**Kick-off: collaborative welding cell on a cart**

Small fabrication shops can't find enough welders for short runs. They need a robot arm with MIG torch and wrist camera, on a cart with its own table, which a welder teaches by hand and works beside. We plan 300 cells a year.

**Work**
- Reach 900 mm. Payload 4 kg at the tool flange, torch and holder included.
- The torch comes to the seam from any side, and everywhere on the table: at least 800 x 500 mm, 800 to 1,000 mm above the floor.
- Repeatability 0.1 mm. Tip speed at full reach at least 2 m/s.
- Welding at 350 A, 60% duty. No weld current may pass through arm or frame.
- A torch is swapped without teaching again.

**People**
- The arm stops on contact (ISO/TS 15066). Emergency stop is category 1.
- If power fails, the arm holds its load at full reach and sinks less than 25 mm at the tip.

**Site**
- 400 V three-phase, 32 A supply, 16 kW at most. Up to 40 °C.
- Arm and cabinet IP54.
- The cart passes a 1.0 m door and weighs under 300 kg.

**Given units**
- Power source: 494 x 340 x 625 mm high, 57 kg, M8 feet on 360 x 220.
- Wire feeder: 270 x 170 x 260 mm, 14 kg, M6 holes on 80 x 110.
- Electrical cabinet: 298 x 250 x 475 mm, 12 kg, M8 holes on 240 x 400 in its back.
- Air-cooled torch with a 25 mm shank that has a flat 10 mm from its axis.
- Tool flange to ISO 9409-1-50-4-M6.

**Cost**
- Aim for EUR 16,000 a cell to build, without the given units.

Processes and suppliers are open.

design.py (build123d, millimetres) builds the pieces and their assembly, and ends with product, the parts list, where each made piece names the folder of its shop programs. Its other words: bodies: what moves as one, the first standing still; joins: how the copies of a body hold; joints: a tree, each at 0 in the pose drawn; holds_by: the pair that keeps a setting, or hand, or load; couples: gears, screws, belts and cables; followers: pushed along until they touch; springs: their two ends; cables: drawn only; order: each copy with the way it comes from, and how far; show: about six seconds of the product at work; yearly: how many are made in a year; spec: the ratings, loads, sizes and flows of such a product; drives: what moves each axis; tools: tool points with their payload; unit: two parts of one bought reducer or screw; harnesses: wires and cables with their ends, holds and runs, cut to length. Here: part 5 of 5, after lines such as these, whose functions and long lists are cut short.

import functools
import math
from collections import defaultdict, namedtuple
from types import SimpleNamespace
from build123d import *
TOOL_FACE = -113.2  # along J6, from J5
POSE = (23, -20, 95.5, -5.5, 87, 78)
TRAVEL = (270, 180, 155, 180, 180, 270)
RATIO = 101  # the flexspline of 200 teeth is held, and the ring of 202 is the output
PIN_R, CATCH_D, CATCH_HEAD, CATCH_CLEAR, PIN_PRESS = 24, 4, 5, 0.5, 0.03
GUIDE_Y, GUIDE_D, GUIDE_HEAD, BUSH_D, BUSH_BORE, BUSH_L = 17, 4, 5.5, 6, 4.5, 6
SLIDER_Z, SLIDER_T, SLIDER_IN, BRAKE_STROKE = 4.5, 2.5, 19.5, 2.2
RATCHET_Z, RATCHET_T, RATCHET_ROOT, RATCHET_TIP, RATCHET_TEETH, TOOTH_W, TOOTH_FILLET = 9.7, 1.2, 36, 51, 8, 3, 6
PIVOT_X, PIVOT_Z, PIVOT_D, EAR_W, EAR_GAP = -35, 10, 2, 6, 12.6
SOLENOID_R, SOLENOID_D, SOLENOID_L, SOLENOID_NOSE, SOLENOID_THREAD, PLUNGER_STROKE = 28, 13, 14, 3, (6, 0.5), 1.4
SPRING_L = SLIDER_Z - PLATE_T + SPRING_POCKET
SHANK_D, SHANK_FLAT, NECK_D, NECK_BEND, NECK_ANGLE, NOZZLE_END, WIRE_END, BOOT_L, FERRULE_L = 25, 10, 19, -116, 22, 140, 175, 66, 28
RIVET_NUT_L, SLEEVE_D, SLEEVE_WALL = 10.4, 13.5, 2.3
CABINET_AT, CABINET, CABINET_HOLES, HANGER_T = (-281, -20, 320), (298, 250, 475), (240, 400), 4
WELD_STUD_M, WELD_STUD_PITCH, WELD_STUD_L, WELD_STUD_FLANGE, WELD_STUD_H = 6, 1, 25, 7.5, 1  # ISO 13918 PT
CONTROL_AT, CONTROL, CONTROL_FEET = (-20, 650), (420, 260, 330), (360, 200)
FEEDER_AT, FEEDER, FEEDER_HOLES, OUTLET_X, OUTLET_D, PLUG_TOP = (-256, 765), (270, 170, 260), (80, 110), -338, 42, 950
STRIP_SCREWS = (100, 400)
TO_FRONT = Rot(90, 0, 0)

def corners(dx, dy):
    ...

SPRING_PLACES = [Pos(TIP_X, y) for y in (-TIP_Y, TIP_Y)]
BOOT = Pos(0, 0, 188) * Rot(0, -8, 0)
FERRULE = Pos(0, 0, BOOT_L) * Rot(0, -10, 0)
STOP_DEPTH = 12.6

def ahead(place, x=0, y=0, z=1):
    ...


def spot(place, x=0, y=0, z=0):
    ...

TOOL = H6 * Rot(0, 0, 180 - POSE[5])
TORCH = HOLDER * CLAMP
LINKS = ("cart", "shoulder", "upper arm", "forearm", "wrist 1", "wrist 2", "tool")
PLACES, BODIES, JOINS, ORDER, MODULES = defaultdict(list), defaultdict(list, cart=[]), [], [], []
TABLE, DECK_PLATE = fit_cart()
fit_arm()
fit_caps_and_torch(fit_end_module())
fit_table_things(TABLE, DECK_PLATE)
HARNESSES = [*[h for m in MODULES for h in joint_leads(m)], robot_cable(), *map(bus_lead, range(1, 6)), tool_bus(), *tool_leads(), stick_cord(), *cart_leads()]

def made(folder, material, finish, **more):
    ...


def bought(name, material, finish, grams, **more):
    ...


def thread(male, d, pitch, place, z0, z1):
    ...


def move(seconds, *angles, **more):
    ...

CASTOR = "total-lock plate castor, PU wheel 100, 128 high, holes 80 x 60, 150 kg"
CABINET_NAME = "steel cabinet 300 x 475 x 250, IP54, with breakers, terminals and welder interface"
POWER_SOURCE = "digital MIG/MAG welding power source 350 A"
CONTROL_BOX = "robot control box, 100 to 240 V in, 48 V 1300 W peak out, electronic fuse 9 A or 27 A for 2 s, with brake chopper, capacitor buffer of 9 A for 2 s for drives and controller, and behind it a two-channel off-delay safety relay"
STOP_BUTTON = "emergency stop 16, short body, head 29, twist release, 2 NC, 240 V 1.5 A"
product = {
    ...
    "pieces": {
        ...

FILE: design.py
        "Conical washer M10": bought("conical spring washer DIN 6796 M10, 10.5 x 23 x 2.5", "spring steel", "blackened steel", 6.5),
        "Deck plate": made("deck_plate", "mild steel S235", "#b9a54c zinc steel"),
        "Handle": made("handle", "stainless steel 304", "stainless steel"),
        "Handle foot": made("handle_foot", "stainless steel 304", "stainless steel"),
        "Rail plug": bought("ribbed tube plug 40 x 25", "LDPE", "black plastic", 5),
        "Post plug": bought("ribbed tube plug 40 x 40", "LDPE", "black plastic", 8),
        "Sill plug": bought("ribbed tube plug 50 x 50", "LDPE", "black plastic", 12),
        "Earth stud": bought("weld stud M6 x 25, ISO 13918 PT, steel 4.8, copper plated", "mild steel S235", "copper plated steel", 4.6,
                             threads=[thread(True, WELD_STUD_M, WELD_STUD_PITCH, Pos(), 2, WELD_STUD_L)]),
        "Earth lug": bought("bare ring terminal 6 mm2, M6, palm 11", "copper, tinned", "tin", 2.1),
        "Washer M6": {"bought": "ISO7089 M6"},
        "Lock washer": bought("spring lock washer M6, DIN 127 B, 6.1 x 11.8 x 1.6", "zinc steel", "zinc steel", 0.855),
        "Nut M6": {"bought": "ISO4032 M6"},
        "Rivet nut": bought("blind rivet nut M5, reduced head, sheet 0.5-3, steel", "zinc steel", "zinc steel", 1.6, set=True,
                            threads=[thread(False, 5, 0.8, Pos(), 5.5 - RIVET_NUT_L, -RIVET_NUT_L)]),
        "Castor fork": bought(CASTOR, "zinc steel", "zinc steel", 720),
        "Castor wheel": bought(CASTOR, "rubber", "grey", 198),
        "Cabinet": bought(CABINET_NAME, "sheet steel", "#d3cfbb paint", 12000,
                          threads=[thread(False, 8, 1.25, Pos(0, CABINET[1], CABINET[2] / 2) * TO_FRONT * p, 0, 14) for p in corners(*CABINET_HOLES)]),
        "Cabinet latch": bought(CABINET_NAME, "zinc", "grey steel", 40),
        "Welder case": bought(POWER_SOURCE, "sheet steel", "#c3c4c0 paint", 52000),
        "Welder foot": bought(POWER_SOURCE, "steel", "black paint", 400, threads=[thread(False, 8, 1.25, Pos(), 0, 16)]),
        "Welder front": bought(POWER_SOURCE, "PC-ABS V0", "#222326 plastic", 3000),
        "Control box": bought(CONTROL_BOX, "sheet steel", "black paint", 14500,
                              threads=[thread(False, 8, 1.25, p, 0, 16) for p in corners(*CONTROL_FEET)]),
        "Wire feeder": bought("MIG wire feeder 24 V 80 W, with 5 kg spool and gas valve", "sheet steel", "black paint", 14000,
                              threads=[thread(False, 6, 1, p, 0, 12) for p in corners(*FEEDER_HOLES)] + [thread(False, 24, 1.5, Pos(OUTLET_X - FEEDER_AT[0], 0), 0, 14)]),
        "Power strip": bought("socket strip 250 V 16 A with breaker and angled inlet", "PC-ABS V0", "black plastic", 900,
                              threads=[thread(False, 5, 0.8, Pos(x, 0), 0, 12) for x in STRIP_SCREWS]),
        "Stick top": made("stick_top", "PC-ABS", "black plastic"),
        "Stick bottom": made("stick_bottom", "PC-ABS", "#c9cacc plastic"),
        "Stick board": made("stick_board", "FR4", "green"),
        "Stick keypad": made("stick_keypad", "silicone", "#4a4b50 plastic"),
        "Stop button body": bought(STOP_BUTTON, "PA6", "#f0c419 plastic", 12, threads=[thread(True, 16, 1, Pos(), 0, -STOP_DEPTH)]),
        "Stop button head": bought(STOP_BUTTON, "PA6", "#d63a2f plastic", 6),
        "Stop button nut": bought("panel nut M16 x 1", "brass", "nickel", 3, threads=[thread(False, 16, 1, Pos(), 0, 3)]),
        "Cable gland": bought("cable gland M20 x 1.5 for 7 to 12 mm, IP68", "PA6", "black plastic", 12, threads=[thread(True, 20, 1.5, Pos(), 0, -9)]),
        "Cord bush": bought("clamping strain relief bush for a 5.5 mm cord, 60 N of pull", "rubber", "black rubber", 1),
        "Weld sample": bought("corner joint sample", "steel", "#b8b2aa paint", 570, prop=True),
        "Tablet": bought("tablet computer 12 inch with folding cover", "aluminium", "#56575a plastic", 1100, prop=True),
        "Clear case": bought("case of contact tips", "PS", "#c9c9cc plastic", 250, prop=True),
        "Pad": bought("note pad", "card", "white", 20, prop=True),
        "Coiled lead": bought("spare patch lead, coiled", "PVC", "#e8d02a plastic", 70, prop=True),
        "Lead plug": bought("network adapter plug", "PC", "black plastic", 8, prop=True),
        "Ferrite": bought("hinged clip-on ferrite for a 4 mm lead", "ferrite in PA6", "black plastic", 18),
        "Tape roll": bought("roll of insulating tape", "PVC", "black plastic", 45, prop=True),
        "Tablet supply": bought("tablet charger, USB-C 45 W", "PC", "black plastic", 200, prop=True),
        "Button screw M5x16": {"bought": "ISO7380 M5x16"},
        "Countersunk screw M3x10": {"bought": "ISO10642 M3x10"},
        "Countersunk screw M4x12": {"bought": "ISO10642 M4x12"},
        "Countersunk screw M5x20": {"bought": "ISO10642 M5x20"},
        "Dowel 2x16": {"bought": "ISO2338 2x16"},
        "Dowel 3x8": {"bought": "ISO2338 3x8"},
        "Dowel 6x10": {"bought": "ISO2338 6x10"},
        "Dowel 6x12": {"bought": "ISO2338 6x12"},
        "Screw M2.5x5": {"bought": "ISO4762 M2.5x5"},
        "Screw M2.5x8": {"bought": "ISO4762 M2.5x8"},
        "Screw M3x8": {"bought": "ISO4762 M3x8"},
        "Screw M3x12": {"bought": "ISO4762 M3x12"},
        "Screw M3x30": {"bought": "ISO4762 M3x30"},
        "Screw M4x12": {"bought": "ISO4762 M4x12"},
        "Screw M4x16": {"bought": "ISO4762 M4x16"},
        "Screw M4x35": {"bought": "ISO4762 M4x35"},
        "Screw M5x12": {"bought": "ISO4762 M5x12"},
        "Screw M5x16": {"bought": "ISO4762 M5x16"},
        "Screw M5x35": {"bought": "ISO4762 M5x35"},
        "Screw M6x12": {"bought": "ISO4762 M6x12"},
        "Screw M6x16": {"bought": "ISO4762 M6x16"},
        "Screw M8x16": {"bought": "ISO4762 M8x16"},
        "Screw M8x20": {"bought": "ISO4762 M8x20"},
        "Screw M8x80": {"bought": "ISO4762 M8x80"},
        "Screw M10x20": {"bought": "ISO4762 M10x20"},
        "Screw M10x25": {"bought": "ISO4762 M10x25"},
        "Tapping screw 2.2x9.5": {"bought": "TAPPING 2.2x9.5"},
        "Tapping screw 2.2x13": {"bought": "TAPPING 2.2x13"},
        "Tapping screw 2.9x9.5": {"bought": "TAPPING 2.9x9.5"},
        "Tapping screw 2.9x19": {"bought": "TAPPING 2.9x19"},
        "Nut M8": {"bought": "ISO4032 M8"},
    },
    "bodies": BODIES,
    "joins": JOINS,
    "joints": [joint for k, m in enumerate(MODULES) for joint in (
        {"name": m.name, "type": "hinge", "on": LINKS[k], "moves": LINKS[k + 1], "at": spot(m.at, z=m.size.gear_z + 8), "axis": ahead(m.at, z=1 if k in (0, 3) else -1),
         "range": [-TRAVEL[k] - POSE[k], TRAVEL[k] - POSE[k]]},
        {"name": f"{m.name} rotor", "type": "hinge", "on": m.body, "moves": f"{m.name} rotor", "at": spot(m.at, z=m.size.rear_bearing), "axis": ahead(m.at)},
        {"name": f"{m.name} brake solenoid", "type": "slide", "on": m.body, "moves": f"{m.name} plunger", "at": spot(m.solenoid_at), "axis": ahead(m.at), "range": [0, PLUNGER_STROKE]},
        {"name": f"{m.name} brake lever", "type": "hinge", "on": m.body, "moves": f"{m.name} lever", "at": spot(m.brake, PIVOT_X, 0, PIVOT_Z), "axis": ahead(m.brake, 0, -1, 0), "range": [0, 10.5]},
        {"name": f"{m.name} brake slip", "type": "hinge", "on": f"{m.name} rotor", "moves": f"{m.name} ratchet", "at": spot(m.brake, z=RATCHET_Z + RATCHET_T / 2), "axis": ahead(m.at),
         "holds_by": [m.lining, m.ratchet]},
        {"name": f"{m.name} brake catch", "type": "slide", "on": m.body, "moves": f"{m.name} catch", "at": spot(m.brake, -PIN_R, GUIDE_Y, SLIDER_Z), "axis": ahead(m.at), "range": [0, BRAKE_STROKE]})],
    "couples": [{"follows": f"{m.name} rotor", "drive": m.name, "ratio": RATIO * (1 if k in (1, 3) else -1), "between": [m.wave, m.spline], "unit": True} for k, m in enumerate(MODULES)],
    "followers": [follower for m in MODULES for follower in (
        {"joint": f"{m.name} brake lever", "between": [m.lever, m.plunger], "toward": 1},
        {"joint": f"{m.name} brake catch", "between": [m.slider, m.lever], "toward": 1})],
    "springs": [{"copy": copy, "from": [m.body, spot(m.brake * p, z=SLIDER_Z - SPRING_L)], "to": [f"{m.name} catch", spot(m.brake * p, z=SLIDER_Z)]}
                for m in MODULES for copy, p in zip(m.springs, SPRING_PLACES)],
    "drives": [drive for m in MODULES for drive in (
        {"joint": m.name, "by": [m.stator, m.rotor], "rated": m.size.rated, "peak": m.size.peak, "speed": m.size.speed, "brake": True},
        {"joint": f"{m.name} brake solenoid", "by": [m.solenoid, m.plunger], "rated": 6, "peak": 14, "speed": 50})],
    "tools": [{"on": "Tool flange-1", "at": spot(TOOL, z=TOOL_FACE), "payload_kg": 4}],  # torch and holder are part of the 4 kg, not on top of it
    # Mains, 400 V, 30 A on the fullest phase, behind 32 A: mains lead to the cabinet's breakers; on by the welder cable (20 A) and by the strip lead (230 V 10 A) to the control box
    # 48 V 9 A, 27 A peak: control box, robot cable, then the bus from drive board to drive board (J1, J2) and on to the IO board; real-time Ethernet enters each at J6 and leaves at J7
    # its own two Ethernet pairs to the base, and on in the robot cable to a LAN port of the control box, isolated at both ends
    # On each drive board: 12 V 1 A for gate drivers and brake, 5 V for the encoders, 3.3 V for logic. On the IO board: 24 V 2 A, of which the tool has 1.5 A behind a resettable fuse, and 5 V for the camera
    # Each joint: motor on the board's three half bridges (J3, motor lead), both encoders and the thermistor on J4 (encoder link), brake solenoid on a low-side switch (J5, brake lead)
    # A thermistor beside the half bridges, and in a large joint one in the winding (J8, winding heat lead), have the drive cut its current back before either is too hot
    # J1 and J6 turn more than once: board and control box keep the count of turns, which cannot change without power, as the brakes are then set
    # Wrist buttons, tool sockets, camera supply and lamp: J2 to J6 of the IO board. Feeder motor and gas valve: 24 V 3.5 A from the welder by the feeder control lead
    # Weld current, 350 A at 60% duty: welder, weld lead, feeder, torch cable, arc, table, work lead. Gas: gas hose, the feeder's valve, torch cable, nozzle
    # Earth: cabinet, frame earth, frame, and through bare bolt seats to tray and arm; the table and the torch are insulated from them
    # Stop button, stop category 1: two channels by the stick cord to the safety relay. It stops the arc by the interface and welder control leads and has the drives slow down;
    # after 1 s it cuts the 48 V, when they have stopped the arm and lowered it onto the pins. If the mains fails, the buffer lets the drives stop the arm and lower it onto the pins; only a broken bus drops them at speed. A drive takes the load off its catch before the solenoid draws it
    "harnesses": HARNESSES,
    # The torch's own cable carries weld current, gas and wire. It hangs free between plug and boot, and is not fixed to forearm or wrist
    # The joints' ranges are the bare arm's: in the cell the controller keeps it off the cart, the torch off the wrist, and both within this cable's length
    "cables": [{"d": 19, "finish": "black rubber", "through": [
        ["cart", [OUTLET_X, FEEDER_AT[1], PLUG_TOP], [0.1, 0, 1]], ["cart", [-230, 850, 1070], [1, 0.3, 0.25]], ["cart", [-25, 870, 1105], [1, 0, 0.35]],
        ["forearm", [92, 820, 1290], [0, -0.25, 1]], ["wrist 2", [38, 560, 1690], [0.1, -0.7, 0.7]],
        ["tool", spot(TORCH * BOOT * FERRULE, z=FERRULE_L), ahead(TORCH * BOOT * FERRULE, z=-1)]]}],
    "order": ORDER,
    "show": [move(1.2, -15, 20, -4, 23, 6, 95), move(1, -31.4, -7, 22.6, 4.9, 4.7, 25), move(0.4, -31.8, -10.2, 30.7, -0.1, 4.5, 25),
             move(0.6, -24.6, -10.3, 30.4, 2.6, 7.7, 25, steady=True), move(0.6, -17.5, -9.1, 29.9, 3.8, 11.1, 25, steady=True), move(0.6, -10.5, -6.8, 29.2, 3.7, 14.6, 25, steady=True),
             move(0.4, -9.8, -1.4, 15.5, 12.1, 14.9, 25), move(1, 35, 8, -22, -15, -25, 0), move(0.8, 0, 0, 0, 0, 0, 0),
             {"move": {f"{m.name} brake solenoid": PLUNGER_STROKE for m in MODULES}, "seconds": 0.2}],
    # The mains stays inside cabinet, welder, socket strip, control box and their cables, and the arm runs on 48 V; IP54 holds for arm and cabinet only
    "spec": {"grams": 250000, "volts": 400, "watts": 16000, "ip": 54},
}
